# Sprue picker for small moulding machines

**Who needs it and why**
- Moulding shops with horizontal presses of 50 to 100 t order it from our catalogue.
- Operators now open the gate to take out each sprue by hand.

**Product**
- A swing-arm picker on the fixed platen. It reaches into the open mould, grips the sprue, pulls it free, lifts it out and drops it beside the press.

**Work to be done**
- Vertical stroke 550 mm; payload 2 kg.
- Sprue 80 to 200 mm in front of the platen's face, 8 mm thick. It needs up to 60 N to free, and a straight pull of 100 mm.
- Drop point at least 900 mm to the side, left or right as installed. The sprue turns a quarter turn first, to suit the chute.
- At most 2.5 s inside the mould.

**Fit**
- Six M10 holes: two rows 140 mm apart, pitches 50 and 30 mm. The first pair is 17 mm behind the platen's face.
- At most 1,400 mm above the platen, and 45 kg.
- Turns aside by 80° or more for mould changes, by hand and without tools.

**Supply and safety**
- 230 V, rated 25 W; shop air at 0.5 to 0.8 MPa.
- Press signals to Euromap 12. The mould mustn't close on the arm.
- If power or air fails, a raised arm stays up and the sprue isn't dropped.
- Warm hall, oil mist, plastic dust.

**Business**
- 400 a year; works cost €1,600.
- We're a small machine builder. Tooling for the whole product may cost €25,000, and fitters shouldn't have to shim or match parts.

**Design reasoning**

## What the mould asks of the arm

I put the foot's front edge flush with the platen's face, which places the swivel axis 112 mm behind it. The arm must then grip 192 to 312 mm from that axis and pull 100 mm further out. I call this short horizontal move the kick.

Two cases size the structure:

- **Swung out:** 2 kg at full extension, level with the swing axis.
- **Stuck sprue:** the kick stalls with the jaws 1,066 mm below the swing axis.

## Four choices that set the layout

| Choice | Kept | Weighed against it | Why it loses |
|---|---|---|---|
| Drive | Air cylinders between stops | Servo axes | Raising 6.8 kg at 1.2 m/s takes 6.8 × 9.81 × 1.2 = 80 W, against 25 W. Drives also strain the cost aim. |
| Way to the drop | Arm swings about a horizontal axis along the beam | Beam turns about a vertical axis | The drop is then only as far out as the beam reaches. Ours ends at 620 mm; 900 mm needs a far longer one. |
| Lift | One-piece arm | Telescopic arm | It saves height, but 1,250 mm already fits under 1,400. It adds a second guide and a transfer drive. |
| Main bodies | Sand castings | Pressure die castings | Steel dies for five bodies don't fit €25,000; patterns can. |

## Swinging 2 kg up to level

A 40 mm cylinder gives 1,257 mm² × 0.49 MPa = 616 N. It acts on a crank pin 106 mm from the axis. At the end of the swing the effective lever is 74 mm, so the torque is 45.6 N m; at mid swing it is 65 N m.

The payload asks 2 × 9.81 × 1.066 = 20.9 N m. With arm, wrist and gripper I estimate 41 N m. That is a narrow margin, so a pressure switch stops the picker below 0.45 MPa. There the torque is down to 41.9 N m, so the estimate has to be redone with weighed parts before release; if they ask more, the cylinder needs a larger bore.

A curved slot in the crank lets the pin move out to 150 mm, which cuts the swing from 90° to about 60°. The slot follows an arc about the cylinder's pivot, so the arm stays plumb at every setting. A second slot and keyway serve the other drop side.

The shaft runs in two 6208 bearings, 108 mm between centres. The pull gives 129 N × 1.066 m = 138 N m, and the beam's weight adds roughly 66 N m. On the 40 mm seat, 204 N m makes 32 MPa.

## Pulling without bending the guides

The carriage rides on two 20 mm bars, 156 mm apart. A 20 mm cylinder pushes with 154 N and pulls with 129 N over 120 mm. It sits in a plate clamped to the bars, and sliding that plate sets the reach.

A push that stalls at the lowered jaws loads each of the four bushings with 154 × 1.066 / (2 × 0.064) = 1.28 kN. An LM20UU bears about 1.37 kN at rest. This is why the bushings in each bar's boss stand 64 mm between centres. The 7% left must also carry arm and carriage; that sum is still open, and may call for a wider spacing.

## A light arm that stays up

The arm is a 26 × 30 mm profile with a 16 mm bore for its hoses. A size 15 rail on it runs through two blocks. At the upper hose slot, which reaches the lower block when the arm is down, the stalled push makes about 75 MPa even without the rail's help. 6063-T6 yields at about 170 MPa, but the notch at the slot's ends has yet to be reckoned in, with fatigue.

The 25 mm lift cylinder raises with 202 N. Arm, gripper and payload weigh 67 N, so 135 N remain for a stuck sprue. At 1.2 m/s they carry 4.9 J into a 20 J absorber. The absorbers limit travel to 550 mm, and the 555 mm piston never strikes its caps.

A sprung pin slides under the raised arm's rod block when air or power fails. Air must draw it back before the arm can descend.

## Turning and holding the sprue

A 16 mm rack piston turns an 18-tooth pinion of module 1: 98 N × 9 mm = 0.88 N m over 90°. In the gripper, another 16 mm piston shuts two jaws through toggle links. Each jaw has a V that hooks under the sprue, and serrations against the kick's pull. I estimate a hold of 70 N along the arm and 84 N against the kick.

## Turning aside without shims

The pedestal turns on a steel disc about a 60 mm spigot. An M16 pin and a nut with a hand lever clamp it. The lever screws into whichever of twelve holes faces the foot's window once the nut is tight, so no shim is needed. A sprung plunger finds the working position.

## Pieces and how they are made

| Pieces | Material | Process and what it asks |
|---|---|---|
| Foot, pedestal, crank, root bracket, carriage | A356 | Sand cast: 1° draft, 2.5 mm left on machined faces. Related bores are cut in one set-up. |
| Side members, arm profile | 6063-T6 | Extruded: constant section, then drilled or tapped |
| End plate, kick plate, stroke stop, arm stand, buffer block, wrist plate and caps, clamp block | 6061-T6 | Milled from bar |
| Wrist housing, gripper body | 6061-T6 | Milled; hard anodised air bores |
| Bearing caps, bushing spacers | 6061-T6 | Turned from tube |
| Swing shaft, swivel pin, clamp nut, lever, pin spacer | C45 | Turned |
| Guide bars | Hardened shaft steel | Cut from ground, chromed stock |
| Pinion shaft | 42CrMo4 | Turned and hobbed |
| Down stop and its jaw | 42CrMo4 | Milled |
| Rack piston; gripper piston | Brass C360; stainless 303 | Turned, then toothed or forked |
| Jaws; toggle links | 7075-T6; stainless 304 | Milled; laser cut |
| Bearing spacer; rod block | S235 | Turned; milled |
| Swivel disc, lock hanger, conduit bracket, arm cap, chain plate, clamp bar | S235 | Laser cut; the bracket is also bent |
| Cover stay; chassis plate | S355; DX51D | Laser cut |
| Control box, valve tray and cover, arm cover | DC01 | Laser cut and bent, 1.2 to 2 mm |
| Two circuit boards | FR4 | Etched and soldered |

Bought parts are the cylinders, valves, absorbers, bearings, rail, drag chain, switches, power unit and hand controller. Catalogue cylinders save us from making long honed tubes.

## Stops, hoses and wires

Swing, lift and kick have closed-centre valves, so each axis halts where it is without current. The gripper's two-coil valve keeps its last side. The permit to close the mould runs through a relay that only the arm-up or swung-out switch can hold in.

Nine hoses and four leads cross to the carriage in a 28 mm conduit. Four hoses and one lead continue through the drag chain and down inside the arm. The kick's two hoses hang in a bow that takes up its stroke.

## Building and servicing it

1. Screw the disc to the foot; add the pedestal and its clamp.
2. Fit shaft, bearings, swing cylinder and crank.
3. Clamp on the root bracket, push in the bars and thread on the carriage with its finished arm.
4. Thread on the kick plate and close the frame with end plate and side members.
5. Add the wrist and gripper, built aside.
6. Fit valves, boards, lines and covers.

The control box comes off with five screws, and its mains leads end in one plug.

## Check against the brief

- **Stroke 550 mm:** met, 550 mm between absorbers.
- **Payload 2 kg:** to be tested; about 41 N m asked, 45.6 given, or 41.9 at 0.45 MPa.
- **Sprue at 80 to 200 mm, pull 100 mm:** met, 72 to 242 mm with the full 120 mm kick.
- **8 mm sprue, 60 N:** to be tested. The kick can pull harder than the jaws hold, so a badly stuck sprue slips.
- **Drop at 900 mm, either side:** met on the control box's side, 1,066 mm to the sprue; on the other side the conduit's length is to be tested.
- **Quarter turn:** met, 90°.
- **2.5 s in the mould:** to be tested; 2 × 550/1,200 + 2 × 120/400 = 1.5 s of travel, plus gripping and braking.
- **Platen holes:** met, six of 12 mm for M10, rows 140 mm apart, pitches 50 and 30 mm, first pair 17 mm behind the face.
- **Height 1,400 mm:** met, about 1,250 mm.
- **Mass 45 kg:** to be tested; 35 kg is specified, and the first machine is to be weighed.
- **Turning aside by 80°:** met, 90°, with lever and plunger.
- **230 V, 25 W:** to be tested. The 24 V side takes 0.9 A × 24 V = 21.6 W, which leaves 3.4 W for losses.
- **Air at 0.5 to 0.8 MPa:** to be tested at the low end; the regulator is set to 0.49 MPa, so a 0.5 MPa supply leaves only 0.01 MPa for losses.
- **Euromap 12 and mould interlock:** provided; to be tested on a press.
- **Power or air failure:** missed once trapped air leaks out, and to be tested. The pin holds only a raised arm. A half-lowered or swung-out one and the jaws' grip rely on trapped air, and give way if that leaks out. The lift and swing cylinders need rod locks that springs close when air is vented, and the gripper's piston needs a spring that keeps the jaws shut on 2 kg. Room, cost and the force left to open the jaws have to be worked out.
- **Oil mist and dust:** to be tested; swing bearings and bushings are sealed. The control box's fan draws hall air through open slots, so it needs a filter, which isn't in the model yet.
- **Warm hall:** not shown; the box's inside temperature has to be worked out.
- **Tooling €25,000:** not costed; sand patterns and two extrusion dies serve it.
- **No shimming or matching:** met at clamp and stops by the twelve-hole nut and the settable stops. Not shown for the guide bars: root bracket, end plate and kick plate hold them with 0.02 to 0.03 mm of play, so the tolerance of their 156 mm spacing must be settled.
- **Works cost €1,600:** not costed; served by air drives, the one-piece arm and catalogue cylinders, but all pieces must be priced for 400 a year.

Two trade-offs remain. The arm's upper end sweeps about 700 mm to the side away from the drop, so that space must stay free. The arm could strike someone, so a fixed guard must fence off both sides of its swing. Its shape depends on the press and the hall, so the moulding shop builds it, and our manual forbids running the picker without it. The manual gives the arm's reach from the swing axis: 1,080 mm on the drop side, plus whatever the sprue juts out, and 700 mm on the other. The fence stands beyond that by the safety distances of ISO 13857, and leaves free the quarter circle of 785 mm radius in which the beam turns aside with the kick cylinder set furthest out. Any door has a switch with two contacts, one in the press's stop lead to the picker and one in its gate lead. An open door so cuts the current to every valve coil, and the arm halts. The fence costs floor space. The conduit has only about 35 mm to spare at full reach and swing toward the control box's side.

## An arm that can still sink or let go

The model that follows doesn't yet have the changes I ask for against air failure: the two rod locks and the gripper's spring. All of them hold up its release.

design.py (build123d, millimetres) builds the pieces and their assembly, and ends with product, the parts list, where each made piece names the folder of its shop programs. Its other words: bodies: what moves as one, the first standing still; joins: how the copies of a body hold; joints: a tree, each at 0 in the pose drawn; flexible: thin and springy; stops: copies that meet at the end of a range; loops: pins that close a linkage; couples: gears, screws, belts and cables; cables: drawn only; order: each copy with the way it comes from, and how far; show: about six seconds of the product at work; stands: false if it is held, hung or bolted down; mounted: what a wall, door or bench holds; edge: stands at a table's edge; part_of: the larger machine; yearly: how many are made in a year; spec: the ratings, loads, sizes and flows of such a product; drives: what moves each axis; tools: tool points with their payload. Part 1 of 4:

FILE: design.py
"""Pneumatic swing-arm sprue picker, 550 mm stroke, for the fixed platen of an injection moulding machine."""

import functools
import math

from build123d import *


X, Y, Z = Vector(1, 0, 0), Vector(0, 1, 0), Vector(0, 0, 1)
CUT = Mode.SUBTRACT

# ---- Shop standards
PITCH = {3: 0.5, 4: 0.7, 5: 0.8, 6: 1, 8: 1.25, 10: 1.5, 12: 1.75, 16: 2}  # ISO 261, coarse
CLEAR = {3: 3.4, 4: 4.5, 5: 5.5, 6: 6.6, 8: 9, 12: 12.5, 16: 17}
HEAD = {3: 5.5, 4: 7, 5: 8.5, 6: 10, 8: 13, 12: 18}  # ISO 4762
SOCKET = {3: 2.5, 4: 3, 5: 4, 6: 5, 8: 6, 12: 10}
fine_pitch = 1.5  # cylinder noses, absorbers, glands, the shaft nut
port_d, port_pitch, port_depth = 9.7, 0.907, 6  # G1/8, ISO 228
lead_in = 0.5
draft, stock, blend = 1, 2.5, 3  # sand castings: degrees, metal left for machining, radius of inside corners
slope = math.tan(math.radians(draft))
slit = 2
brushed_r = 0.3  # cut edges of the boxes and the side members, rounded before coating

# ---- Foot and swivel
sole_x, sole_half, sole_t = (-112, 68), 87, 15
sole_holes = [(x, y, 0) for x in (-95, -45, -15) for y in (-70, 70)]  # platen pattern, six M10
sole_hole_d = 12
foot_half_x, foot_half_y, foot_wall = 62, 52, 9
gusset_y, gusset_t, gusset_tip, gusset_top = 28, 9, -96, 52
deck_z, foot_top = 108, 128
flange_d, flange_flat, flange_t = 194, 84, 16
spigot_d, spigot_top = 60, 148
disc_t = 12
disc_screws = [(72 * math.cos(math.radians(a)), 72 * math.sin(math.radians(a))) for a in (70, 160, 270)]
index_x, index_pin_d, index_thread, index_lift = -84, 6, 12, 8
swivel_range, stop_radius, stop_angle, stop_pin_d = 90, 85, -48, 8
pin_d, pin_flats, pin_thread = 25, 20, 16
pin_pocket = (pin_flats + 0.3, 32, 11)
pin_seat_d, pin_seat_z, washer_seat_d, washer_seat_z = 42, 26, 44, 110  # spot faces in the pedestal and in the foot
pin_flat_z, pin_thread_z = (-27, -16), (-86, -64.5)
pin_groove = (7.6, -63.6, -62.5)  # radius and flanks, DIN 471
swivel_pin_outline = [(0, pin_thread_z[0]), (6.5, pin_thread_z[0]), (8, pin_thread_z[0] + 1.5), (8, pin_groove[1]), pin_groove[:2],
                      pin_groove[::2], (8, pin_groove[2]), (8, pin_flat_z[0]), (12, pin_flat_z[0]), (12.5, pin_flat_z[0] + lead_in),
                      (12.5, 0), (19.5, 0), (20, 0.5), (20, 7), (19, 8), (0, 8)]
clamp_washer_t, clamp_nut_d, clamp_nut_h, clamp_release = 6, 48, 44, 29
nut_skirt_bore, nut_skirt_h, nut_recess = 25, 24, 4  # the recess, as wide as the skirt, clears the circlip's lugs
lever_rows, lever_seat, lever_thread, lever_steps = (18, 8), 23, 10, 12
# The lever goes into whichever hole faces the foot's window when the nut is tight, and one hole on takes up wear
lever_holes = [(Z * lever_rows[k % 2], X.rotate(Axis.Z, 360 / lever_steps * k)) for k in range(lever_steps)]
lever_outline = [(0, -14), (4.2, -14), (5, -13.2), (5, -3.15), (3.8, -3.15), (3.8, 0), (7, 0), (7, 53), (11.5, 148), (11.5, 158), (10, 162),
                 (7, 164), (0, 164)]

# ---- Pedestal; heights from its underside
pedestal_z = foot_top + disc_t
swing_z = 550
head_z = swing_z - pedestal_z
column_x, column_y, column_wall, column_top = (-66, 72), (-52, 58), 7, 392
waist = [(-66, 190), (-60, 290), (-42, column_top)]  # the beam side curves in under the head
floor_z = 28
head_d, head_x = 112, (-46, 84)
head_core_d, head_chamber_d, head_land = 70, 94, 30
rib_x, rib_t, rib_top = (-46, 0, 46), 11, 56
lug_d, lug_top = 25, 28
pivot_z, pivot_boss_d, pivot_face = 11, 24, 95
pivot_washer, pivot_thread_length = (10.2, 20, 3), 20  # the washer spreads the shoulder screw's load on the casting
eye_x, eye_thread, eye_face = 39, 10, head_z + head_d / 2 - 1.5  # plugged; for the crane it takes a lifting eye
box_x = 15
front_window, rear_window = (72, 250, 220), (56, 36, 259)  # wide, high, height of the middle

# ---- Swing shaft and crank
bearing_bore, bearing_d, bearing_w, bearing_sink = 40, 80, 18, 1.5  # 6208-2RS, ISO 15
bearing_float = 1  # the beam's bearing is held between its cap and a circlip; the crank's floats, so nothing is fitted
bearing_x = (head_x[0] + bearing_sink, head_x[1] - bearing_sink - bearing_float - bearing_w)
bearing_clip = (83.5, 2.5, 2.65)  # groove diameter, ring thickness and groove width, DIN 472
spacer_length = bearing_x[1] - bearing_x[0] - bearing_w
cap_d, cap_t, cap_bore, cap_circle, cap_sink = 102, 9, 64, 90, 5
cap_holes = [(cap_circle / 2 * math.cos(math.radians(a)), cap_circle / 2 * math.sin(math.radians(a))) for a in range(45, 360, 90)]
cap_outline = [(cap_bore / 2, -bearing_sink), (39.4, -bearing_sink), (39.9, lead_in - bearing_sink), (39.9, 0), (cap_d / 2, 0),
               (cap_d / 2, cap_t - 0.3), (cap_d / 2 - 0.3, cap_t), (cap_bore / 2, cap_t)]
root_x, hub_length, hub_d, hub_bore = -65, 62, 74, 50
crank_x, crank_hub_d, crank_hub_w, crank_bore = 117, 70, 26, 32
shaft_relief_z, shaft_thread_z = 79, (82.15, 94)  # M40 x 1.5
shaft_outline = [(0, -126), (24, -126), (24.99, -125), (24.99, root_x), (27.5, root_x), (28, root_x + 0.5), (28, bearing_x[0] - 2.5),
                 (25.5, bearing_x[0]), (20, bearing_x[0]), (20, shaft_relief_z), (18.8, shaft_relief_z), (18.8, shaft_thread_z[0]),
                 (20, shaft_thread_z[0]), (20, 92.5), (18.5, shaft_thread_z[1]),
                 (18.5, crank_x), (15.99, crank_x), (15.99, 142), (15, 143), (0, 143)]
tab_washer_t, tab_slot = 1.25, ((7, 3, 46), 100, 17)  # MB8, ISO 2982; its slot is given like a keyseat
root_key, crank_key = (14, 9, 45), (10, 8, 20)  # DIN 6885 A: wide, high, long
key_seats = [(root_key, root_x - hub_length / 2, 19.5), (crank_key, crank_x + crank_hub_w / 2, 11)]  # key, its middle, its floor from the axis
root_keyway, crank_keyway = 28.8, 19.3
swing_range, crank_angle = 90, 35  # the crank hangs 35 degrees ahead of plumb
crank_slot = (106, 150)  # pin radius for 90 and for 60 degrees of swing
crank_pad, crank_pad_from, crank_tip_r = (16, 29), 91, 16
crank_lug, crank_screw_x, crank_screw_seat = (-46, 21), -32, 13
swing_cylinder_x, rod_end_w, rod_end_length = pivot_face + pivot_washer[2] + 10, 16, 50
pin_spacer_length = crank_x + crank_pad[0] - swing_cylinder_x - rod_end_w / 2
pin_spacer_bore, pin_spacer_nose, pin_spacer_d, pin_spacer_rim = 12.2, 18, 29.6, 9  # its wide foot bridges the crank's slot
crank_washer = (13, 30, 6)  # DIN 7349

# ---- Beam; x as in the product, y and z from the swing axis
beam_tip, beam_inner, member_h, member_t, member_web, member_wall = -620, 104, 54, 20, 5, 2.5
member_screw_x, member_screw_z = (-603, -111, -73), 18.5
root_web, root_half_h, ear_length, ear_t = 22, 25, 55, 14
root_lug, root_screws = (20, -55), [(-48, -44), (-16, -44)]  # half width and underside; (x, z)
bar_d, bar_y, bar_socket = 20, 78, 10
bar_lead, bar_mouth_d = (1, 1.7), 22  # 30 degree ends for the bushings' seals, and the countersink that takes them
end_plate_t, end_plate_h, dip_half, dip_floor = 22, 52, 46, -13
bar_start = member_screw_x[0] + end_plate_t / 2 - bar_socket
bar_length = root_x - 1 - bar_start
kick_plate_x, kick_plate_t, kick_plate_half, kick_plate_h = -310, 18, 102, 42
kick_z, kick_absorber_y, pinch_offset = 4, 32, 17
kick_nose_hole, kick_web, nut_channel_w = 22.5, 9, 43  # the nose nut lies in a channel as wide as its socket
hose_window, hose_window_d = (-32, 2), 16  # (y, z) in the kick plate, in line with the end plate's dip
stroke_stop_t, stroke_stop_h, parked_gap = 13, 32, 8

# ---- Round air cylinders: bore, stroke, body length, cap and tube diameters, cap length, rod, nose length
kick_cylinder = dict(bore=20, stroke=120, length=190, cap_d=28, tube_d=23, cap=22, rod=8, nose=16)
lift_cylinder = dict(bore=25, stroke=555, length=600, cap_d=30, tube_d=28, cap=34, rod=10, nose=22)
swing_cylinder = dict(bore=40, stroke=150, length=226, cap_d=47, tube_d=44, cap=25, rod=16, nose=14, thread=32)  # MA40
piston_t, nose_d, port_inset, tail_eye = 12, 22, 10, 15
lift_travel = 550  # between the absorbers; the piston stays clear of both caps
swing_ties = (100, 142)
absorber_d, absorber_body, absorber_nose = 14, 80, 12

# ---- Carriage and arm; from the point where the arm's axis crosses the swing axis
arm_x = -192
web_x, web_machined, web_top = (-45.5, -29), 55.4, 70
web_outline = [(-78, 20), (-58, 28), (-24, 28), (-22, web_top + 2), (60, web_top + 2), (62, 26), (78, 20), (78, -20), (32, -58), (-56, -54),
               (-78, -46)]  # (y, z)
boss_x, boss_d = (-92, 24), 45  # behind the side members
bushing_d, bushing_length, bushing_x = 32, 42, (-87, -23)  # LM20UU
bushing_spacer_bore, bushing_spacer_length = 26, bushing_x[1] - bushing_x[0] - bushing_length
circlip_d, circlip_groove = 33.7, 1.3  # DIN 472, 32 x 1.2
circlip_x = (bushing_x[0] - circlip_groove, bushing_x[1] + bushing_length + 0.1)
bumper_z, bumper_face, bumper_tip = -37, -12, 47
up_switch = (21, -47)  # (y, z)
arm_w, arm_d, arm_bore, arm_z = 26, 30, 16, (-276, 642)
arm_end_holes = [(x, y) for x in (-8.5, 8.5) for y in (-10.5, 10.5)]
hose_slot, hose_slot_z = (50, 14), (525, -235)
rail_w, rail_h, rail_pitch, rail_holes, rail_start = 15, 10, 40, 23, -268  # MGN15
rail_length, rail_crest = arm_z[1] - rail_start, -arm_w / 2 - rail_h
rail_screw_z = [rail_start + 15 + k * rail_pitch for k in range(rail_holes)]
guide_z, guide_grid = (-23, 39), 25  # MGN15H
guide_holes = [(y, z) for y in (-guide_grid / 2, guide_grid / 2) for z in (-guide_grid / 2, guide_grid / 2)]
stand_x, stand_y, stand_z = (web_x[1], 12), (-54, -18), (-103, 33)
lift_x, lift_y, lift_seat, nose_nut = -10, -36, 40, (29, 6)  # the lock nut sets the way the ports look
stand_thread, stand_screws = 16, [(lift_y + y, z) for y in (-11, 11) for z in (-36, 6)]
hanger_t, hanger_screws = 6, [(-20, -66), (2, -66)]
hanger_outline = [(-26, -53), (14, -53), (14, -103), (-4, -103), (-4, -134), (1, -140), (1, -166), (-6, -173), (-23, -173), (-30, -166),
                  (-30, -60)]
lock_x, lock_z, lock_stroke, lock_length, lock_pin_d = -15, -156.5, 10, 30, 8
lock_screws = [(-8.5, 8.5), (8.5, 8.5)]
throttle_z = -72
rod_block_x, rod_block_front, rod_block_z, rod_block_leg = (-24, 19), -52, (-152, -138), (9, -184)
rod_block_screw_z, top_absorber = (-165, -177), (8, -40)
lock_ramp, lock_ramp_x = [(-52, -150), (-44, -138)], -6  # (y, z) and where it ends: a rising arm pushes the lock pin back
buffer_x, buffer_y, buffer_z, low_absorber = (web_x[1], 18), (24, 54), (28, 50), (-8, 39)
buffer_screws = [(30, 39), (48, 39)]
down_switch, switch_gap = (11, 39), 1.5  # it sees the down stop on its absorber, wherever the stop is set
down_stop_h, down_stop_rear, down_stop_x = 20, 46, (-39, -13.6)
down_stop_screws = [(-27.5, z) for z in (5, 15)]  # (x, z)
stop_jaw_t, stop_heel = 12, (3, 0.8)  # the jaw rocks on its heel and presses flat on the rail's flank
stop_tongue = (-20.5, -19.5)  # lies free in the ball track, and keeps the loosened stop on the rail
arm_cap_x, arm_cap_t = (-30, arm_w / 2), 4
bracket_t, shelf_z, gland_at, gland_hole = 4, 100, (6, 82), 28.5
bracket_screws = [(34, 61), (48, 61)]

# ---- Drag chain and its cover
chain_x, chain_w, chain_h, chain_pitch, chain_turn = 32, 36, 22, 34, 36
chain_straight, chain_resting, chain_top_pin, chain_end_hole, chain_hole_x = 12, 3, 634, 40, (-8, 8)
chain_end_t = 3.5
chain_rear_y = (arm_d - chain_h) / 2
chain_front_y = chain_rear_y - chain_pitch / math.sin(math.radians(chain_turn / 2))
chain_foot_pin = chain_top_pin - chain_straight * chain_pitch
chain_plate_t, chain_plate_screw_z = 3, (-9, 9)
cover_t, cover_w, cover_side, cover_z = 2, 44, 26, (115, 302)
cover_front = chain_front_y - chain_h / 2 - cover_t
cover_screws = [(-22, 27.5), (6, 27.5)]
clip_at, clip_lean, clip_t, clip_reach, bundle_r = (-19, 61), 35, 1.2, 12, 6
stay_t, stay_screws, stay_cover_screws = 6, [(-36, z) for z in (-24, 8)], [(cover_front + 11, z) for z in (133, 163)]  # (y, z)
stay_thread = 11.5
stay_outline = [(-52, -34), (-20, -34), (-20, 130), (-62, 173), (cover_front + 4.5, 173), (cover_front + 4.5, 123), (-52, 123)]
grommet_hole, cover_grommet_y = 22, -94

# ---- Wrist; from the pinion's axis at the height of the rack
wrist_z, wrist_x, wrist_half, wrist_span, wrist_plate_t = 244, (-26, 20), 40, (-22, 20), 10
wrist_screws = [(x, y) for x in (0, 12) for y in (-24, 24)]
wrist_bearing, top_bearing, wrist_bearing_z = (12, 24, 6), (12, 28, 8), (-19, 11.7)  # 6901 and 6001, ISO 15
module, pinion_teeth, pinion_w, backlash, wrist_range = 1, 18, 14, 0.08, 90
pinion_r = module * pinion_teeth / 2
air_bore, rack_offset, rack_length, rack_flat, rack_seal, rack_guide = 16, 13, 59.8, 20.4, 23.2, 27.2
rack_travel = pinion_r * math.radians(wrist_range)
rack_gaps = [-rack_travel / 2 + k * math.pi * module for k in range(-1, 7)]
piston_r, groove_r, groove_w = 7.9, 6.22, 2.65  # O-ring 12.5 x 2, squeezed 11 per cent
guide_ring_w, guide_ring_t = 2.5, 1.55  # PTFE, ISO 10766: no metal touches the hard anodised bores
seal_lead, rod_seal_lead = (30, 1.1), (30, 0.9)  # degrees and length of the O-rings' lead-ins
wrist_bumper, bumper_spigot_h = (11, 15, 3), 2
face_seal_d, face_seal_depth = 19.4, 1.2  # O-ring 16.5 x 1.5
wrist_cap_size, wrist_cap_screw = (25, 38, 8), 14
journal_r = (wrist_bearing[0] + 0.0104) / 2  # k5
pinion_outline = [(0, -54), (5.5, -54), (5.99, -53.5), (5.99, -21), (journal_r, -20.5), (journal_r, -13), (7.5, -13), (7.5, -7), (10, -7),
                  (10, 7), (7.5, 7), (7.5, 11.7),
                  (journal_r, 11.7), (journal_r, 19.2), (5.5, 19.7), (0, 19.7)]
notch_z, notch_flat = (-46, -30), 5

# ---- Gripper; from the top of its body
gripper_z, gripper_t, gripper_w, gripper_length = 180, 22, 40, 122
clamp_block_w, clamp_block_h, clamp_screw_x, clamp_screw_z, clamp_bar_t = 36, 40, 12, 26, 6
gripper_screw_y, gripper_screw_seat = 15, 10
fork_w, fork_top, grip_bore_depth, grip_rod_d, grip_ports = 14, -70, 52, 10, (-24, -49)
grip_stroke, grip_rod_r, rod_groove_r, magnet_pocket = 10, 4.9, 3.67, (10.1, 5.3)
grip_head, grip_seals, grip_guides = (40, 50), (21.3, 42.8), (18, 47)  # above the toggle pin, on the rod and on the head
switch_screw, grip_switch_z = (-5.5, 6), -8.8  # (x, z); the switch is level with the magnet when the jaws hold an 8 mm sprue
jaw_pivot, jaw_tail, jaw_length, jaw_t = (8, -114), (8, 22), 42, 13.8
jaw_face, jaw_grooves, jaw_groove_depth, jaw_rebate = 0.02 - jaw_pivot[0], (-40, -37.5), 0.6, 13
sprue_z, sprue_seat, sprue_flanks = -32, 2, (20, -40)  # a V for the sprue, whose steep lower flank hooks under it
serration_x, serration_depth, serration_half_angle = [1.5 * k for k in range(-4, 5)], 1.1, 32  # they bite against the kick's pull
port_drilling = 2  # small enough for the O-ring to pass uncut
link_length, link_w, link_t = 17, 9, 2.5
toggle_z = jaw_pivot[1] + jaw_tail[1] + math.sqrt(link_length ** 2 - (jaw_pivot[0] + jaw_tail[0]) ** 2)
toggle_pin_d, pin_press, pin_run = 4, 3.97, 4.07
piston_top = round(-toggle_z - grip_stroke, 2)
rod_fork = (5.4, 6.5)  # wide, and deep above the pin

# ---- Control box and valve box; pedestal heights
box_t, box_w, box_depth, box_z, box_r, box_tab = 1.2, 108, 40, (74, 372), 5, 15
box_front = column_y[0] - box_depth
box_screws = [*((x, box_z[1] + 9) for x in (-33, -19, 48)), *((x, box_z[0] - 9) for x in (-22, 24))]
box_seam, box_relief = 0.5, 0.6  # room for the powder on both edges; no gap in the roof passes a 1 mm probe, IEC 60204-1
rocker_at, rocker_cutout = (-6, 338), (22, 28)
button_at, button_hole = (42, 290), 16.2
fan_at, fan_grid, grille_d, grille_pitch, grille_slot = (-4, 290), 40, 52, 7.5, 3.5
fan_holes = [(x, y) for x in (-fan_grid / 2, fan_grid / 2) for y in (-fan_grid / 2, fan_grid / 2)]
buzzer_at, buzzer_holes = (39, 339), [(-17.5, 17.5), (17.5, -17.5)]
press_gland, pendant_gland = (55, -73), (-72, 96)  # (x, y) in the floor, (y, z) in the right side
box_earth = (-66, 300)  # (y, z) in the right side
chassis_t, chassis_w, chassis_z = 1.5, 100, (80, 282)
chassis_screws = [(box_x + x, z) for x in (-43, 43) for z in (87, 265)]
board_t, standoff_h, standoff_d = 1.6, 8, 4.2
relay_board_size, relay_board_z = (92, 160), 177
io_board_size, io_board_at = (112, 70), (9, 212)
board_inset = 4.5
relay_plugs = dict(supply=(27, 71), link=(0, 71), fan=(-38, 61), buzzer=(-38, 50), button=(-38, 37), pendant=(39, -34), signals=(39, -15),
                   permits=(-3, -72))
io_link, valve_plugs, input_plugs = (47, 0), [(-42 + 8 * k, 26) for k in range(9)], [(-42 + 8 * k, -26) for k in range(7)]
supply_z, supply_holes = 150, (-27.5, 27.5)
terminal_at, terminal_holes, terminal_t, earth_at = (8, 270), (-17, 17), 12, (57, 290)
tray_t, tray_x, tray_z, tray_rear, tray_lip = 1.5, (-54, 72), (160, 455), 130, 79
tray_face = column_y[1] + tray_t
tray_screws = [(x, z) for x in (-28, 50) for z in (171, 362)]
hood_screws = [(71, z) for z in (255, 368)]  # (y, z)
conduit_at, conduit_d, gland_h, hose_outlet, lead_outlet = (41, 95), 28, 20, (48, 104), (18, 104)
regulator_at, regulator_bracket_t, regulator_screws = (-14, 108, 108), 2, [(-12, -28), (12, -28)]  # under the valve box
dump_length, dump_w = 44, 36
vent_z, pendant_z, pendant_size = 212, 355, (96, 170, 28)
manifold_at, manifold_size, valve_pitch, valve_h = (8, 320), (84, 58, 22), 19, 27
manifold_holes = [(x, y) for x in (-47, 47) for y in (-24, 24)]
valve_holes, valve_ports, valve_centring = [(-6, -20), (6, 20)], (-8, 8), 14
valve_x = [(k - 1.5) * valve_pitch for k in range(4)]


# ======== Features, for use inside BuildPart
def facing(at, way, across=None):
    """A place whose z axis points along way."""
    return Plane(origin=at, z_dir=way, x_dir=across).location


def block(xs, ys, zs, mode=Mode.ADD):
    with Locations((min(xs), min(ys), min(zs))):
        Box(*(max(s) - min(s) for s in (xs, ys, zs)), align=Align.MIN, mode=mode)


def about(size, middle=0):
    return middle - size / 2, middle + size / 2


def post(spots, way, d, length, mode=Mode.ADD):
    with Locations(*(facing(at, way) for at in spots)):
        Cylinder(d / 2, length, align=(Align.CENTER, Align.CENTER, Align.MIN), mode=mode)


def drill(spots, way, d, depth):
    post(spots, way, d, depth, CUT)


def countersink(spots, way, outer, inner):
    with Locations(*(facing(at, way) for at in spots)):
        Cone(outer / 2, inner / 2, (outer - inner) / 2, align=(Align.CENTER, Align.CENTER, Align.MIN), mode=CUT)


def seat(spots, way, d, depth):
    """A fitting bore with its lead-in."""
    drill(spots, way, d, depth)
    countersink(spots, way, d + 2 * lead_in, d)


def taper(spots, way, d, angle, length):
    """The shallow cone that leads an O-ring into its bore."""
    with Locations(*(facing(at, way) for at in spots)):
        Cone(d / 2 + length * math.tan(math.radians(angle)), d / 2, length, align=(Align.CENTER, Align.CENTER, Align.MIN), mode=CUT)


def tap(spots, way, size, depth):
    """A blind thread; its core hole goes three pitches deeper."""
    drill(spots, way, size, depth)
    drill(spots, way, round(size - PITCH[size] + 0.01, 1), depth + 3 * PITCH[size])


def polygon(points, plane=Plane.XY, r=0):
    """A sketch of one outline, with rounded corners if r is given."""
    area = sum(a[0] * b[1] - b[0] * a[1] for a, b in zip(points, [*points[1:], points[0]]))
    with BuildSketch(plane, mode=Mode.PRIVATE) as outline:
        Polygon(*(points if area > 0 else points[::-1]), align=None)
        if r:
            fillet(outline.vertices(), r)
    return outline.sketch


def corners(us, vs):
    return [(us[0], vs[0]), (us[1], vs[0]), (us[1], vs[1]), (us[0], vs[1])]


def front(y):
    """The plane at y with sketch axes x and z; it looks toward -y."""
    return Plane.XZ.offset(-y)


def turned(outline, plane=Plane.XY, mode=Mode.ADD):
    """Revolves (radius, height) points about the plane's normal."""
    revolve(polygon(outline, Plane(plane.origin, plane.x_dir, -plane.y_dir)), Axis(plane.origin, plane.z_dir), mode=mode)


def cast_round(d, z0, z1, plane=Plane.XY, mode=Mode.ADD):
    """A round that lies on the parting and is drawn along the plane's x axis: its ends are ridged for draft."""
    rise = d / 2 * slope
    with BuildPart(mode=Mode.PRIVATE) as blank:
        turned(corners((0, d / 2), (z0 - 2 * rise, z1 + 2 * rise)), plane)
        ridged = [(-d, z0 + rise), (0, z0 - rise), (d, z0 + rise), (d, z1 - rise), (0, z1 + rise), (-d, z1 - rise)]
        extrude(polygon(ridged, Plane(plane.origin, plane.x_dir, -plane.y_dir).offset(-d)), 2 * d, mode=Mode.INTERSECT)
    add(blank.part, mode=mode)


def hexagon(flats, z0, z1, mode=Mode.ADD, sides=6):
    with BuildSketch(Plane.XY.offset(z0), mode=Mode.PRIVATE) as section:
        RegularPolygon(flats / 2, sides, major_radius=False, rotation=0 if sides == 6 else 180 / sides)
    extrude(section.sketch, z1 - z0, mode=mode)


def folded(points, t, r, plane, width):
    """Sheet of thickness t bent along a middle line with inside radius r, extruded from the plane."""
    with BuildLine(mode=Mode.PRIVATE) as middle:
        FilletPolyline(*points, radius=r + t / 2)
    with BuildSketch(plane, mode=Mode.PRIVATE) as section:
        trace(middle.line.edges(), t)
    extrude(section.sketch, width, dir=plane.z_dir)


def round_cut_edges(sheet, t, r):
    """Rounds the outline and the slots of sheet t thick on both sides. Corner reliefs, and holes that take a part, stay square."""
    sides = [face for face in sheet.faces() if face.area > t * sum(e.length for e in face.edges()) / 2]
    slots = [wire for face in sides for wire in face.inner_wires() if len({e.geom_type for e in wire.edges()}) > 1]
    rims = [e for wire in [*(face.outer_wire() for face in sides), *slots] for e in wire.edges()]
    if r:
        fillet([e for e in rims if rims.count(e) == 1 and e.length > t], r)


def tube_outline(bore, d, length, edge=0.4):
    return [(bore / 2, 0), (d / 2 - edge, 0), (d / 2, edge), (d / 2, length - edge), (d / 2 - edge, length), (bore / 2, length)]


def ring_groove(r, floor, middle, width):
    return [(r, middle - width / 2), (floor, middle - width / 2), (floor, middle + width / 2), (r, middle + width / 2)]


def sprue_vee(depth):
    """(y, z) along the flanks of a jaw's seat, cut so deep."""
    upper, lower = ((jaw_face, sprue_z + depth / math.tan(math.radians(a))) for a in sprue_flanks)
    return [upper, (jaw_face + depth, sprue_z), lower]


def board_holes(size):
    return [(x, y) for x in about(size[0] - 2 * board_inset) for y in about(size[1] - 2 * board_inset)]


clamp_nut_outline = [*tube_outline(nut_skirt_bore, clamp_nut_d, clamp_nut_h, 1), (nut_skirt_bore / 2, clamp_nut_h - nut_recess),
                     (pin_thread / 2, clamp_nut_h - nut_recess), (pin_thread / 2, nut_skirt_h), (nut_skirt_bore / 2, nut_skirt_h)]
bearing_spacer_outline = tube_outline(bearing_bore + 0.3, 48, spacer_length)
bar_outline = [(0, 0), (bar_d / 2 - bar_lead[0], 0), (bar_d / 2, bar_lead[1]), (bar_d / 2, bar_length - bar_lead[1]),
               (bar_d / 2 - bar_lead[0], bar_length), (0, bar_length)]
pin_spacer_outline = [(pin_spacer_bore / 2, 0), (pin_spacer_nose / 2, 0), (pin_spacer_d / 2, pin_spacer_length - pin_spacer_rim),
                      *tube_outline(pin_spacer_bore, pin_spacer_d, pin_spacer_length, 0.3)[3:]]
bushing_spacer_outline = tube_outline(bushing_spacer_bore, bushing_d - 0.2, bushing_spacer_length)
rack_half = [*ring_groove(piston_r, groove_r, rack_seal, groove_w),
             *ring_groove(piston_r, air_bore / 2 - guide_ring_t, rack_guide, guide_ring_w), (piston_r, rack_length / 2 - 0.3),
             (piston_r - 0.3, rack_length / 2), (wrist_bumper[0] / 2, rack_length / 2),
             (wrist_bumper[0] / 2, rack_length / 2 + bumper_spigot_h), (0, rack_length / 2 + bumper_spigot_h)]
rack_outline = [(r, -z) for r, z in rack_half[::-1]] + rack_half
grip_piston_outline = [(0, -5), (grip_rod_r - lead_in, -5), (grip_rod_r, lead_in - 5),
                       *ring_groove(grip_rod_r, grip_rod_d / 2 - guide_ring_t, grip_guides[0], guide_ring_w),
                       *ring_groove(grip_rod_r, rod_groove_r, grip_seals[0], 2), (grip_rod_r, grip_head[0]),
                       (piston_r - lead_in, grip_head[0]), (piston_r, grip_head[0] + lead_in),
                       *ring_groove(piston_r, groove_r, grip_seals[1], groove_w),
                       *ring_groove(piston_r, air_bore / 2 - guide_ring_t, grip_guides[1], guide_ring_w),
                       (piston_r, grip_head[1] - lead_in), (piston_r - lead_in, grip_head[1]), (6.5, grip_head[1]), (6.5, piston_top),
                       (0, piston_top)]
head_plane = Plane((0, 0, head_z), Y, X)


# ======== Foot and swivel
def foot_room(length):
    """The cored room for the clamp nut, open toward the lever."""
    with BuildPart() as room:
        extrude(polygon(corners(about(2 * (foot_half_y - foot_wall)), (sole_t + 4, deck_z)), Plane.YZ.offset(foot_wall - foot_half_x), 6),
                length)
        fillet(room.faces().sort_by(Axis.X)[0].edges(), 4)
    return room.part


@functools.cache
def foot_blank():
    """The foot's outside as cast, parted at x = 0."""
    x0, x1 = sole_x
    with BuildPart() as blank:
        side = [(x0, sole_half + x0 * slope), (0, sole_half), (24, sole_half - 24 * slope), (x1, foot_half_y + 3)]
        with BuildSketch(Plane.XY.offset(-10)) as plan:
            add(polygon(side + [(x, -y) for x, y in side[::-1]]))
            fillet([v for v in plan.vertices() if abs(v.X) > 1], 9)
        extrude(amount=30)
        low = -stock + x0 * slope
        wedge = [(x0 - 1, low - (x0 - 1) * slope), (0, low), (x1 + 1, low + (x1 + 1) * slope), (x1 + 1, sole_t - (x1 + 1) * slope),
                 (0, sole_t), (x0 - 1, sole_t + (x0 - 1) * slope)]
        extrude(polygon(wedge, front(100)), 200, mode=Mode.INTERSECT)
        waisted = foot_half_y - foot_half_x * slope
        with BuildSketch(Plane.XY.offset(5)) as column:
            add(polygon([(-foot_half_x, -waisted), (0, -foot_half_y), (foot_half_x, -waisted), (foot_half_x, waisted), (0, foot_half_y),
                         (-foot_half_x, waisted)]))
            fillet([v for v in column.vertices() if abs(v.X) > 1], 7)
        extrude(amount=foot_top - 10)
        fillet(blank.edges(Select.NEW), blend)
        cast_round(flange_d, foot_top - flange_t + 1, foot_top + stock - 1)
        fillet(blank.edges(Select.NEW), blend)
        for s in (-1, 1):
            flat = [(-70, s * (flange_flat - 70 * slope)), (0, s * flange_flat), (70, s * (flange_flat - 70 * slope)), (70, s * 110),
                    (-70, s * 110)]
            extrude(polygon(flat, Plane.XY.offset(deck_z - 10)), 40, mode=CUT)
            loft([polygon(corners(about(t, s * gusset_y), (z0, z1)), Plane.YZ.offset(x))
                  for x, t, z0, z1 in ((2 - foot_half_x, gusset_t, 6, gusset_top), (gusset_tip, gusset_t - 2, 7, 12))])
        cast_round(spigot_d + 2 * stock, foot_top - 5, spigot_top + stock - 0.5)
        fillet(blank.edges(Select.NEW), 2)
    return blank.part


def make_foot():
    with BuildPart() as foot:
        add(foot_blank())
        add(foot_room(2 * foot_half_x + 10), mode=CUT)
        block((-130, 130), (-100, 100), (-10, 0), CUT)
        r = spigot_d / 2 - 0.04
        turned([(r, foot_top), (110, foot_top), (110, 160), (0, 160), (0, spigot_top), (r - lead_in, spigot_top),
                (r, spigot_top - lead_in)], mode=CUT)
        extrude(polygon(corners(about(pin_pocket[0]), about(pin_pocket[1])), Plane.XY.offset(spigot_top), 5.5), -pin_pocket[2], mode=CUT)
        drill([(0, 0, spigot_top)], -Z, CLEAR[pin_thread], 50)
        drill([(0, 0, 0)], Z, washer_seat_d, washer_seat_z)
        tap([(x, y, foot_top) for x, y in disc_screws], -Z, 6, 10)
        drill(sole_holes, Z, sole_hole_d, sole_t + 1)
    return foot.part


def make_swivel_disc():
    with BuildPart() as disc:
        with BuildSketch():
            Circle(flange_d / 2)
            Rectangle(flange_d, 2 * flange_flat, mode=Mode.INTERSECT)
            Circle(spigot_d / 2 + 0.4, mode=CUT)
            SlotArc(Edge.make_circle(stop_radius, start_angle=stop_angle, end_angle=stop_angle + swivel_range - 0.2), stop_pin_d + 0.8,
                    mode=CUT)
        extrude(amount=disc_t)
        screws = [(x, y, disc_t) for x, y in disc_screws]
        drill(screws, -Z, CLEAR[6], disc_t)
        countersink(screws, -Z, 14.4, CLEAR[6])  # ISO 10642 head, 0.5 under the face
        drill([(index_x, 0, 0)], Z, index_pin_d + 0.1, disc_t)
    return disc.part


def make_swivel_pin():
    with BuildPart() as pin:
        turned(swivel_pin_outline)
        for s in (-1, 1):
            block((s * pin_flats / 2, s * pin_d), about(pin_d), pin_flat_z, CUT)
    return pin.part


def make_clamp_nut():
    with BuildPart() as nut:
        turned(clamp_nut_outline)
        with BuildSketch():
            Circle(clamp_nut_d)
            RegularPolygon(lever_seat, lever_steps, major_radius=False, rotation=180 / lever_steps, mode=CUT)
        extrude(amount=nut_skirt_h + 1, mode=CUT)
        for at, way in lever_holes:
            drill([at], way, lever_thread, clamp_nut_d)
    return nut.part


def make_clamp_lever():
    with BuildPart() as lever:
        turned(lever_outline)
    return lever.part


# ======== Pedestal
def column_sketch(inset, z0, z1, plane):
    """The column seen from the front, less inset at each side."""
    (xa, za), (xb, zb), (xc, zc) = waist
    with BuildSketch(plane, mode=Mode.PRIVATE) as outline:
        with BuildLine():
            Polyline((xa + inset, za), (xa + inset, z0), (column_x[1] - inset, z0), (column_x[1] - inset, zc), (xc + inset, zc))
            ThreePointArc((xc + inset, zc), (xb + inset, zb), (xa + inset, za))
        make_face()
        with Locations((0, z1)):
            Rectangle(300, 100, align=(Align.CENTER, Align.MIN), mode=CUT)
    return outline.sketch


def window_sketch(window, y):
    return polygon(corners(about(window[0], box_x), about(window[1], window[2])), front(y), 10)


@functools.cache
def pedestal_room():
    """The column's core, as far as it lies inside the walls"""
    with BuildPart() as room:
        extrude(column_sketch(column_wall + 1, floor_z, head_z - 40, front(column_y[1] - column_wall)),
                column_y[1] - column_y[0] - 2 * column_wall, dir=-Y)
        fillet([e for f in room.faces().filter_by(Axis.Y) for e in f.edges()], 4)
        drill([(-80, 0, head_z)], X, head_d - 2, 180)
    return room.part


def head_core_outline(past):
    """The head's core, which runs past both ends"""
    x0, x1 = head_x
    land, chamber = head_core_d / 2, head_chamber_d / 2
    return [(0, x0 - past), (land, x0 - past), (land, x0 + head_land - 4), (chamber, x0 + head_land + 4), (chamber, x1 - head_land - 4),
            (land, x1 - head_land + 4), (land, x1 + past), (0, x1 + past)]


@functools.cache
def pedestal_blank():
    """The pedestal's outside as cast, parted at y = 0."""
    x0, x1 = head_x
    with BuildPart() as blank:
        for y in column_y:
            lean = abs(y) * slope * 1.1
            loft([column_sketch(0, 4, column_top, front(0)), column_sketch(lean, 4 + lean, column_top - lean, front(y))], ruled=True)
        fillet([e for f in blank.faces().filter_by(Axis.Y) for e in f.edges() if 20 < e.center().Z < column_top - 20], 6)
        with BuildPart() as head:
            post([(x0 - stock - 0.5, 0, head_z)], X, head_d, x1 - x0 + 2 * stock + 1)
            fillet(head.edges().filter_by(GeomType.CIRCLE), 8)
            cast_round(head_d + 2, x0 - stock + 0.7, x1 + stock - 0.7, head_plane, Mode.INTERSECT)
        cast_round(flange_d, 1 - stock, flange_t - 1, Plane((0, 0, 0), Y, Z))
        fillet(blank.edges(Select.NEW), blend)
        for s, wall in zip((-1, 1), column_y):
            block((-70, 70), (s * flange_flat, s * 110), (-10, 30), CUT)
            for x in rib_x:
                loft([polygon(corners(about(t, x), (z0, z1)), front(y), 3)
                      for y, t, z0, z1 in ((wall - s, rib_t, 6, rib_top), (s * (flange_flat - 6), rib_t - 2, 7, flange_t + 3))])
        lug = [(column_x[0] + 4, 6), (index_x - lug_d, 6), (index_x - lug_d, lug_top + stock), (column_x[0] + 4, lug_top + stock)]
        with BuildPart():
            extrude(polygon(lug, front(0)), lug_d, both=True, taper=2 * draft)
            with BuildSketch(), Locations((index_x + 15, 0)):
                SlotCenterToCenter(30, lug_d)
            extrude(amount=50, mode=Mode.INTERSECT)
        cast_round(pivot_boss_d, column_x[1] - 5, pivot_face + stock + 0.5, Plane((0, 0, pivot_z), Y, X))
    return blank.part


def make_pedestal():
    stop = Vector(stop_radius, 0, 0).rotate(Axis.Z, stop_angle)
    with BuildPart() as pedestal:
        add(pedestal_blank())
        add(pedestal_room(), mode=CUT)
        extrude(window_sketch(front_window, -30), 40, mode=CUT)
        extrude(window_sketch(rear_window, 70), 40, mode=CUT)
        turned(head_core_outline(10), head_plane, CUT)
        # Underside: spigot recess, clamp pin, stop pin and index plunger
        block((-110, 110), (-100, 100), (-10, 0), CUT)
        seat([(0, 0, 0)], Z, spigot_d, spigot_top - pedestal_z + 1)
        drill([(0, 0, 0)], Z, pin_d + 1, floor_z + 1)
        drill([(0, 0, pin_seat_z)], Z, pin_seat_d, 4)
        seat([stop], Z, stop_pin_d - 0.03, flange_t + 4)
        block((index_x - lug_d, column_x[0] - 3), about(2 * lug_d), (lug_top, lug_top + 10), CUT)
        drill([(index_x, 0, 0)], Z, index_thread, lug_top)
        # Head: bearing seats and the caps' threads
        for x, way in zip(head_x, (X, -X)):
            drill([(x, 0, head_z)], -way, head_d + 4, 8)
            seat([(x, 0, head_z)], way, bearing_d, head_land + 4)
            tap([(x, y, head_z + z) for y, z in cap_holes], way, 5, 10)
        drill([(bearing_x[0] + bearing_w + bearing_clip[1], 0, head_z)], -X, *bearing_clip[::2])
        drill([(eye_x, 0, eye_face)], Z, 22, 5)
        drill([(eye_x, 0, head_z)], Z, eye_thread, head_d)
        block((pivot_face, 110), about(flange_d), (0, 2 * pivot_boss_d), CUT)
        tap([(pivot_face, 0, pivot_z)], -X, 10, 20)
        # Threads for the boxes
        drill([(x, column_y[0], z) for x, z in [*box_screws, *chassis_screws, earth_at] if z < box_z[1]], Y, 4, column_wall + 3)
        tap([(x, column_y[0], z) for x, z in box_screws if z > box_z[1]], Y, 4, 9)
        drill([(x, column_y[1], z) for x, z in tray_screws], -Y, 5, column_wall + 3)
        drill([(regulator_at[0] + x, column_y[1], regulator_at[2] + z) for x, z in regulator_screws], -Y, 5, column_wall + 3)
        drill([(manifold_at[0] - x, column_y[1], manifold_at[1] + z) for x, z in manifold_holes], -Y, 4, column_wall + 3)
    return pedestal.part


# ======== Swing
def make_swing_shaft():
    with BuildPart() as shaft:
        turned(shaft_outline)
        for (w, h, length), middle, floor in [*key_seats, tab_slot]:
            with BuildSketch(Plane((floor, 0, middle), Z, X)):
                SlotOverall(length, w)
            extrude(amount=h, mode=CUT)
    return shaft.part


def make_bearing_spacer():
    with BuildPart() as spacer:
        turned(bearing_spacer_outline)
    return spacer.part


def make_bearing_cap():
    with BuildPart() as cap:
        turned(cap_outline)
        holes = [(x, y, cap_t) for x, y in cap_holes]
        drill(holes, -Z, CLEAR[5], cap_t)
        drill(holes, -Z, 9.5, cap_sink)
    return cap.part


def make_pin_spacer():
    with BuildPart() as spacer:
        turned(pin_spacer_outline)
    return spacer.part


def crank_slot_arc(side):
    """Three points of one branch of the angle slot, an arc about the cylinder's pivot: the arm stays plumb at every setting."""
    span, first = head_z - pivot_z, crank_slot[0]
    closed = first ** 2 - 2 * span * first * math.cos(math.radians(crank_angle))
    return [(X * r).rotate(Axis.Z, side * (math.degrees(math.acos((r * r - closed) / (2 * span * r))) - crank_angle))
            for r in (first, sum(crank_slot) / 2, crank_slot[1])]


@functools.cache
def crank_blank():
    """As cast, parted at y = 0. The arm is cranked outward, clear of the cylinder."""
    low, high, tip = crank_pad[0] - stock, crank_pad[1] + stock, crank_slot[1]
    with BuildPart() as blank:
        with BuildSketch(front(0)) as side:
            add(polygon([(10, 6), (56, 6), (88, low), (tip + 30, low), (tip + 30, high), (88, high), (52, 21), (10, 21)]))
            fillet([v for v in side.vertices() if 40 < v.X < 100], 25)
        extrude(amount=60, both=True, taper=draft)
        with BuildSketch() as plan:
            flank = [(12, 26), (94, 18), (tip + 25, 68)]
            add(polygon(flank + [(x, -y) for x, y in flank[::-1]]))
            Circle(tip + crank_tip_r - 1, mode=Mode.INTERSECT)
            fillet([v for v in plan.vertices() if v.X > 50 and abs(v.Y) > 1], crank_tip_r - 1)
        extrude(amount=50, mode=Mode.INTERSECT)
        cast_round(crank_hub_d, -2, crank_hub_w + 2, Plane((0, 0, 0), Y, Z))
        extrude(polygon(corners((crank_lug[0], -15), (-1.8, crank_hub_w + 1.8)), front(0), 4), crank_lug[1], both=True, taper=draft)
    return blank.part


def make_crank():
    with BuildPart() as crank:
        add(crank_blank())
        block((-60, 45), (-50, 50), (-10, 0), CUT)
        block((-60, 45), (-50, 50), (crank_hub_w, 40), CUT)
        block((45, 180), (-50, 50), (crank_pad[1], 40), CUT)
        block((crank_pad_from, 180), (-50, 50), (0, crank_pad[0]), CUT)
        seat([(0, 0, 0)], Z, crank_bore, crank_hub_w)
        with BuildSketch():
            for s in (-1, 1):  # a branch of the slot and a keyway for each drop side
                SlotArc(Edge.make_three_point_arc(*crank_slot_arc(s)), CLEAR[12])
                Rectangle(crank_keyway, crank_key[0], rotation=180 + s * crank_angle, align=(Align.MIN, Align.CENTER))
        extrude(amount=40, mode=CUT)
        screw = Vector(crank_screw_x, 0, crank_hub_w / 2)
        drill([screw], Y, 8, 30)
        drill([screw], -Y, CLEAR[8], 30)
        drill([screw - Y * crank_screw_seat], -Y, 14, 30)
        block((-60, 0), about(slit), (-1, 40), CUT)
    return crank.part


# ======== Beam
@functools.cache
def root_bracket_blank():
    """As cast, parted at z = 0."""
    outer, inner = beam_inner + stock, beam_inner - ear_t
    with BuildPart() as blank:
        side = [(stock, outer), (-ear_length, outer), (-ear_length, inner), (-root_web, inner)]
        extrude(polygon(side + [(x, -y) for x, y in side[::-1]], r=3), root_half_h, both=True, taper=draft)
        cast_round(hub_d, -hub_length - stock, stock + 0.3, Plane((0, 0, 0), Z, X))
        extrude(polygon(corners((-hub_length - stock + 0.2, stock - 0.2), about(2 * root_lug[0] + 1)), Plane.XY.offset(-15), 4),
                root_lug[1] + 15, taper=draft)
    return blank.part


def make_root_bracket():
    with BuildPart() as bracket:
        add(root_bracket_blank())
        block((-hub_length, 0), about(2 * beam_inner), (-70, 70), Mode.INTERSECT)
        seat([(0, 0, 0)], -X, hub_bore, hub_length)
        block((-hub_length, 0), about(root_key[0]), (0, root_keyway), CUT)
        for s in (-1, 1):
            drill([(0, s * bar_y, 0)], -X, bar_d + 0.02, root_web)
            countersink([(-root_web, s * bar_y, 0)], X, bar_mouth_d, bar_d)
            drill([(-root_web, s * bar_y, 0)], -X, bar_mouth_d, 5)
            drill([(-root_web / 2 - 3, s * bar_y, 0)], Z, 6, root_half_h)
            drill([(member_screw_x[1] - root_x, s * beam_inner, z) for z in about(2 * member_screw_z)], -s * Y, 6, ear_t + 1)
            tap([(member_screw_x[2] - root_x, s * beam_inner, z) for z in about(2 * member_screw_z)], -s * Y, 6, 13)
        drill([(x, 0, z) for x, z in root_screws], Y, 8, 30)
        drill([(x, 0, z) for x, z in root_screws], -Y, CLEAR[8], 30)
        drill([(x, 3 - root_lug[0], z) for x, z in root_screws], -Y, 14, 10)
        block((-hub_length, 0), about(slit), (-70, 0), CUT)
    return bracket.part


def member_section():
    """The side member's extrusion: a flat web inside, a crowned face outside, three chambers."""
    h, t, w = member_h / 2, member_t, member_wall
    with BuildSketch(Plane.YZ, mode=Mode.PRIVATE) as section:
        add(polygon([(0, -h), (t - 8, -h), (t, -9), (t, 9), (t - 8, h), (0, h)]))
        fillet(section.vertices().group_by(Axis.X)[-1], 20)
        fillet([v for v in section.vertices() if abs(v.Y) > h - 1], 2)
        add(polygon(corners((member_web, t - w), (-9.5, 9.5)), r=1.5), mode=CUT)
        for s in (-1, 1):
            add(polygon([(member_web, s * 12), (t - 4.2, s * 12), (t - 9.8, s * (h - w + 0.3)), (member_web, s * (h - w + 0.3))], r=0.6),
                mode=CUT)
    return section.sketch


def make_side_member():
    length = root_x - beam_tip
    with BuildPart() as member:
        extrude(member_section(), length, dir=-X)
        with BuildSketch(front(member_t + 1)):
            with BuildLine():
                nose = ThreePointArc((7 - length, -member_h / 2 - 1), (-length, 0), (7 - length, member_h / 2 + 1))
                Polyline(nose @ 1, (1, member_h / 2 + 1), (1, -member_h / 2 - 1), nose @ 0)
            make_face()
        extrude(amount=member_t + 2, dir=-Y, mode=Mode.INTERSECT)
        fillet([e for end in member.faces() if end.bounding_box().size.X < member_t for e in end.edges()], brushed_r)
        holes = [(x - root_x, member_web, z) for x in member_screw_x for z in about(2 * member_screw_z)]
        drill(holes, -Y, CLEAR[6], member_web)
        drill(holes, Y, 11, member_t)
        fillet(member.edges().filter_by(lambda e: e.is_closed).group_by(lambda e: e.arc_center.Y)[-1], brushed_r)
    return member.part


def make_end_plate():
    half = end_plate_t / 2
    with BuildPart() as plate:
        with BuildSketch(Plane.YZ) as face:
            Rectangle(2 * beam_inner, end_plate_h)
            add(polygon([(-dip_half, dip_floor), (dip_half, dip_floor), (dip_half + 12, end_plate_h / 2),
                         (-dip_half - 12, end_plate_h / 2)]), mode=CUT)
            fillet([v for v in face.vertices() if abs(v.X) < bar_y], 9)
        extrude(amount=half, both=True)
        for s in (-1, 1):
            seat([(half, s * bar_y, 0)], -X, bar_d + 0.02, bar_socket)
            drill([(-half, s * bar_y, 0)], X, CLEAR[8], end_plate_t)
            drill([(-half, s * bar_y, 0)], X, 14, 6)
            tap([(0, s * beam_inner, z) for z in about(2 * member_screw_z)], -s * Y, 6, 13)
    return plate.part


def make_guide_bar():
    with BuildPart() as bar:
        turned(bar_outline)
        tap([(0, 0, 0)], Z, 8, 18)
    return bar.part


def pinch(y, side, x, height):
    """A bar's bore at y, slit toward one side, with an M6 screw across the slit."""
    seat([(2 * x, y, 0)], -X, bar_d + 0.03, 2 * x)
    screw = (x, y + side * pinch_offset, 0)
    drill([screw], Z, CLEAR[6], height / 2)
    drill([screw], -Z, 6, height / 2)
    block((0, 2 * x), (y, y + side * 30), about(slit), CUT)


def make_kick_plate():
    with BuildPart() as plate:
        extrude(polygon(corners(about(2 * kick_plate_half), about(kick_plate_h)), Plane.YZ, 2), kick_plate_t)
        for s in (-1, 1):
            pinch(s * bar_y, s, kick_plate_t / 2, kick_plate_h)
        block((kick_web, kick_plate_t), about(nut_channel_w), about(kick_plate_h), CUT)
        seat([(0, 0, kick_z)], X, kick_nose_hole, kick_web)  # for an ISO 6432 nose, M22 x 1.5
        drill([(0, kick_absorber_y, 0)], X, absorber_d, kick_plate_t)
        for x, way in ((0, X), (kick_plate_t, -X)):
            seat([(x, *hose_window)], way, hose_window_d, kick_plate_t)
    return plate.part


def make_stroke_stop():
    half, ear = stroke_stop_h / 2, bar_y - kick_plate_half
    with BuildPart() as stop:
        with BuildSketch(Plane.YZ) as face:
            add(polygon([(ear, half), (half, half), (half, -half), (8, bumper_z - 9), (-8, bumper_z - 9), (-8, -half), (ear, -half)]))
            fillet([v for v in face.vertices() if v.X > ear + 1], 3.5)
        extrude(amount=stroke_stop_t)
        pinch(0, -1, stroke_stop_t / 2, stroke_stop_h)
    return stop.part


# ======== Carriage
@functools.cache
def carriage_blank():
    """As cast, parted in the middle of its web."""
    middle = sum(web_x) / 2
    parting = Plane.YZ.offset(middle)
    with BuildPart() as blank:
        extrude(polygon(web_outline, parting, 4), web_x[1] - middle + 2, both=True, taper=2 * draft)
        with BuildSketch(parting):
            SlotCenterPoint((-bar_y, bumper_z / 2), (-bar_y, bumper_z), 30)
        extrude(amount=bumper_face + 2 - middle, taper=draft)
        with BuildSketch(parting):
            SlotCenterPoint((-bar_y, bumper_z / 2), (-bar_y, bumper_z), 30)
        extrude(amount=web_x[0] - 3 - middle, taper=draft)
        x0, x1 = boss_x[0] - 2, boss_x[1] + 2
        for y in about(2 * bar_y):
            turned([(0, x0), *((boss_d / 2 - abs(x - middle) * slope, x) for x in (x0, middle, x1)), (0, x1)], Plane((0, y, 0), Z, X))
    return blank.part


def make_carriage():
    left, right = web_x
    with BuildPart() as carriage:
        add(carriage_blank())
        block(boss_x, (-110, 110), (-80, web_top), Mode.INTERSECT)
        for xs in ((left - 10, left), (right, right + 10)):
            block(xs, about(2 * web_machined), (-80, 80), CUT)
        with BuildSketch(Plane.YZ.offset(bumper_face)):
            with Locations((-bar_y, bumper_z)):
                Circle(28)
            with Locations((-bar_y, 0)):
                Circle(boss_d / 2 + 0.5, mode=CUT)
        extrude(amount=5, mode=CUT)
        seat([(boss_x[1], y, 0) for y in about(2 * bar_y)], -X, bushing_d, boss_x[1] - boss_x[0])
        drill([(x, y, 0) for x in circlip_x for y in about(2 * bar_y)], X, circlip_d, circlip_groove)
        drill([(left - 5, -bar_y, bumper_z)], X, absorber_d, 40)
        through = right - left
        drill([(left, y, z + middle) for y, z in guide_holes for middle in guide_z], X, CLEAR[3], through)
        drill([(left, y, z) for y, z in stand_screws + buffer_screws], X, CLEAR[6], through)
        drill([(left, y, z) for y, z in bracket_screws], X, 5, through)
        drill([(left, 0, kick_z), (left, *up_switch)], X, 8, through)
    return carriage.part

def make_bushing_spacer():
    with BuildPart() as spacer:
        turned(bushing_spacer_outline)
    return spacer.part


def make_arm_stand():
    with BuildPart() as stand:
        block(stand_x, stand_y, stand_z)
        drill([(lift_x, lift_y, stand_z[1])], -Z, nose_d, stand_thread)  # M22 x 1.5, ISO 6432 nose
        drill([(lift_x, lift_y, stand_z[1])], -Z, nose_d - fine_pitch, stand_thread + 3 * fine_pitch)
        drill([(lift_x, lift_y, stand_z[0])], Z, 13, stand_z[1] - stand_z[0])
        tap([(stand_x[0], y, z) for y, z in stand_screws], X, 6, 11)
        tap([(stand_x[0], lift_y + 11, throttle_z)], X, 4, 8)
        tap([(x, stand_y[0], z) for x, z in hanger_screws], Y, 5, 8)
        tap([(x, stand_y[0], z) for x, z in cover_screws], Y, 5, 9.2)
        stay_holes = [(stand_x[1], y, z) for y, z in stay_screws]
        drill(stay_holes, -X, 6, stay_thread)
        drill(stay_holes, -X, 6 - PITCH[6], stand_x[1] - lift_x)  # the core holes run out in the rod's bore
    return stand.part


def make_lock_hanger():
    with BuildPart() as hanger:
        extrude(polygon(hanger_outline, front(0), 3), hanger_t)
        drill([(x, 0, z) for x, z in hanger_screws], -Y, CLEAR[5], hanger_t)
        drill([(lock_x, 0, lock_z)], -Y, lock_pin_d + 0.5, hanger_t)
        drill([(lock_x + x, 0, lock_z + z) for x, z in lock_screws], -Y, 4, hanger_t)
    return hanger.part


def make_buffer_block():
    with BuildPart() as buffer:
        extrude(polygon(corners(buffer_x, buffer_y), Plane.XY.offset(buffer_z[0]), 1), buffer_z[1] - buffer_z[0])
        drill([(*low_absorber, buffer_z[0])], Z, absorber_d, 30)
        drill([(*down_switch, buffer_z[0])], Z, 8, 30)  # M8 x 1
        tap([(buffer_x[0], y, z) for y, z in buffer_screws], X, 6, 11)
    return buffer.part


def make_conduit_bracket():
    x, z, (y0, y1) = web_x[0] - bracket_t / 2, shelf_z - bracket_t / 2, about(50, gland_at[1])
    with BuildPart() as bracket:
        folded([(x, shelf_z - 26), (x, z), (gland_at[0] + 24, z)], bracket_t, bracket_t, front(y1), y1 - y0)
        leg = [(26, 53), (web_machined - 0.5, 53), (web_machined - 0.5, shelf_z - 26), (y0 + 14, shelf_z - 26), (y0 + 14, shelf_z - 10),
               (26, shelf_z - 10)]
        extrude(polygon(leg, Plane.YZ.offset(web_x[0])), -bracket_t)
        drill([(*gland_at, shelf_z)], -Z, gland_hole, bracket_t)
        drill([(web_x[0], y, z) for y, z in bracket_screws], -X, CLEAR[5], bracket_t)
    return bracket.part


def make_arm_cover():
    t, (z0, z1) = cover_t, cover_z
    y, back, (x0, x1) = cover_front + t / 2, stand_y[0] - t / 2, about(cover_w - t, chain_x)
    strap = cover_w - 4 * t - 2
    with BuildPart() as cover:
        folded([(x0, cover_front + cover_side), (x0, y), (x1, y), (x1, cover_front + cover_side)], t, t, Plane.XY.offset(z0 + 7),
               z1 - z0 - 7)
        folded([(y, z0 + 20), (y, z0 + t / 2), (back, z0 + t / 2), (back, z0 - 20)], t, t, Plane.YZ.offset(chain_x - strap / 2), strap)
        edge = chain_x + strap / 2
        extrude(polygon([(-26.8, 21), (12, 21), (12, 50), (edge - 12, 50), (edge, 62), (edge, z0 - 8), (-8, z0 - 8), (-30, z0 - 22),
                         (-30, 34), (-26.8, 30)], front(stand_y[0])), t)
        drill([(x, stand_y[0], z) for x, z in cover_screws], -Y, CLEAR[5], t)
        drill([(clip_at[0], stand_y[0], clip_at[1])], -Y, 5.4, t)  # clinch nut M4
        drill([(chain_x, cover_grommet_y, z0)], Z, grommet_hole, t)
        drill([(stand_x[1], y, z) for y, z in stay_cover_screws], -X, CLEAR[4] + 0.5, t)
        fixing = chain_foot_pin - chain_end_hole
        with BuildSketch(front(cover_front + t)):
            with Locations((chain_x, fixing), (chain_x, fixing - 11)):
                SlotOverall(26, CLEAR[4])
            with Locations((chain_x + 6, fixing - 32)):
                SlotOverall(14, 7)
            with Locations((chain_x - 9, fixing - 32)):
                SlotOverall(8, 3)
        extrude(amount=t, mode=CUT)
    return cover.part


def make_cover_stay():
    """Behind the cover; it takes a knock off the cover's thin strap."""
    with BuildPart() as stay:
        extrude(polygon(stay_outline, Plane.YZ, 3), stay_t)
        drill([(0, y, z) for y, z in stay_screws], X, CLEAR[6], stay_t)
        drill([(0, y, z) for y, z in stay_cover_screws], X, 4, stay_t)
    return stay.part
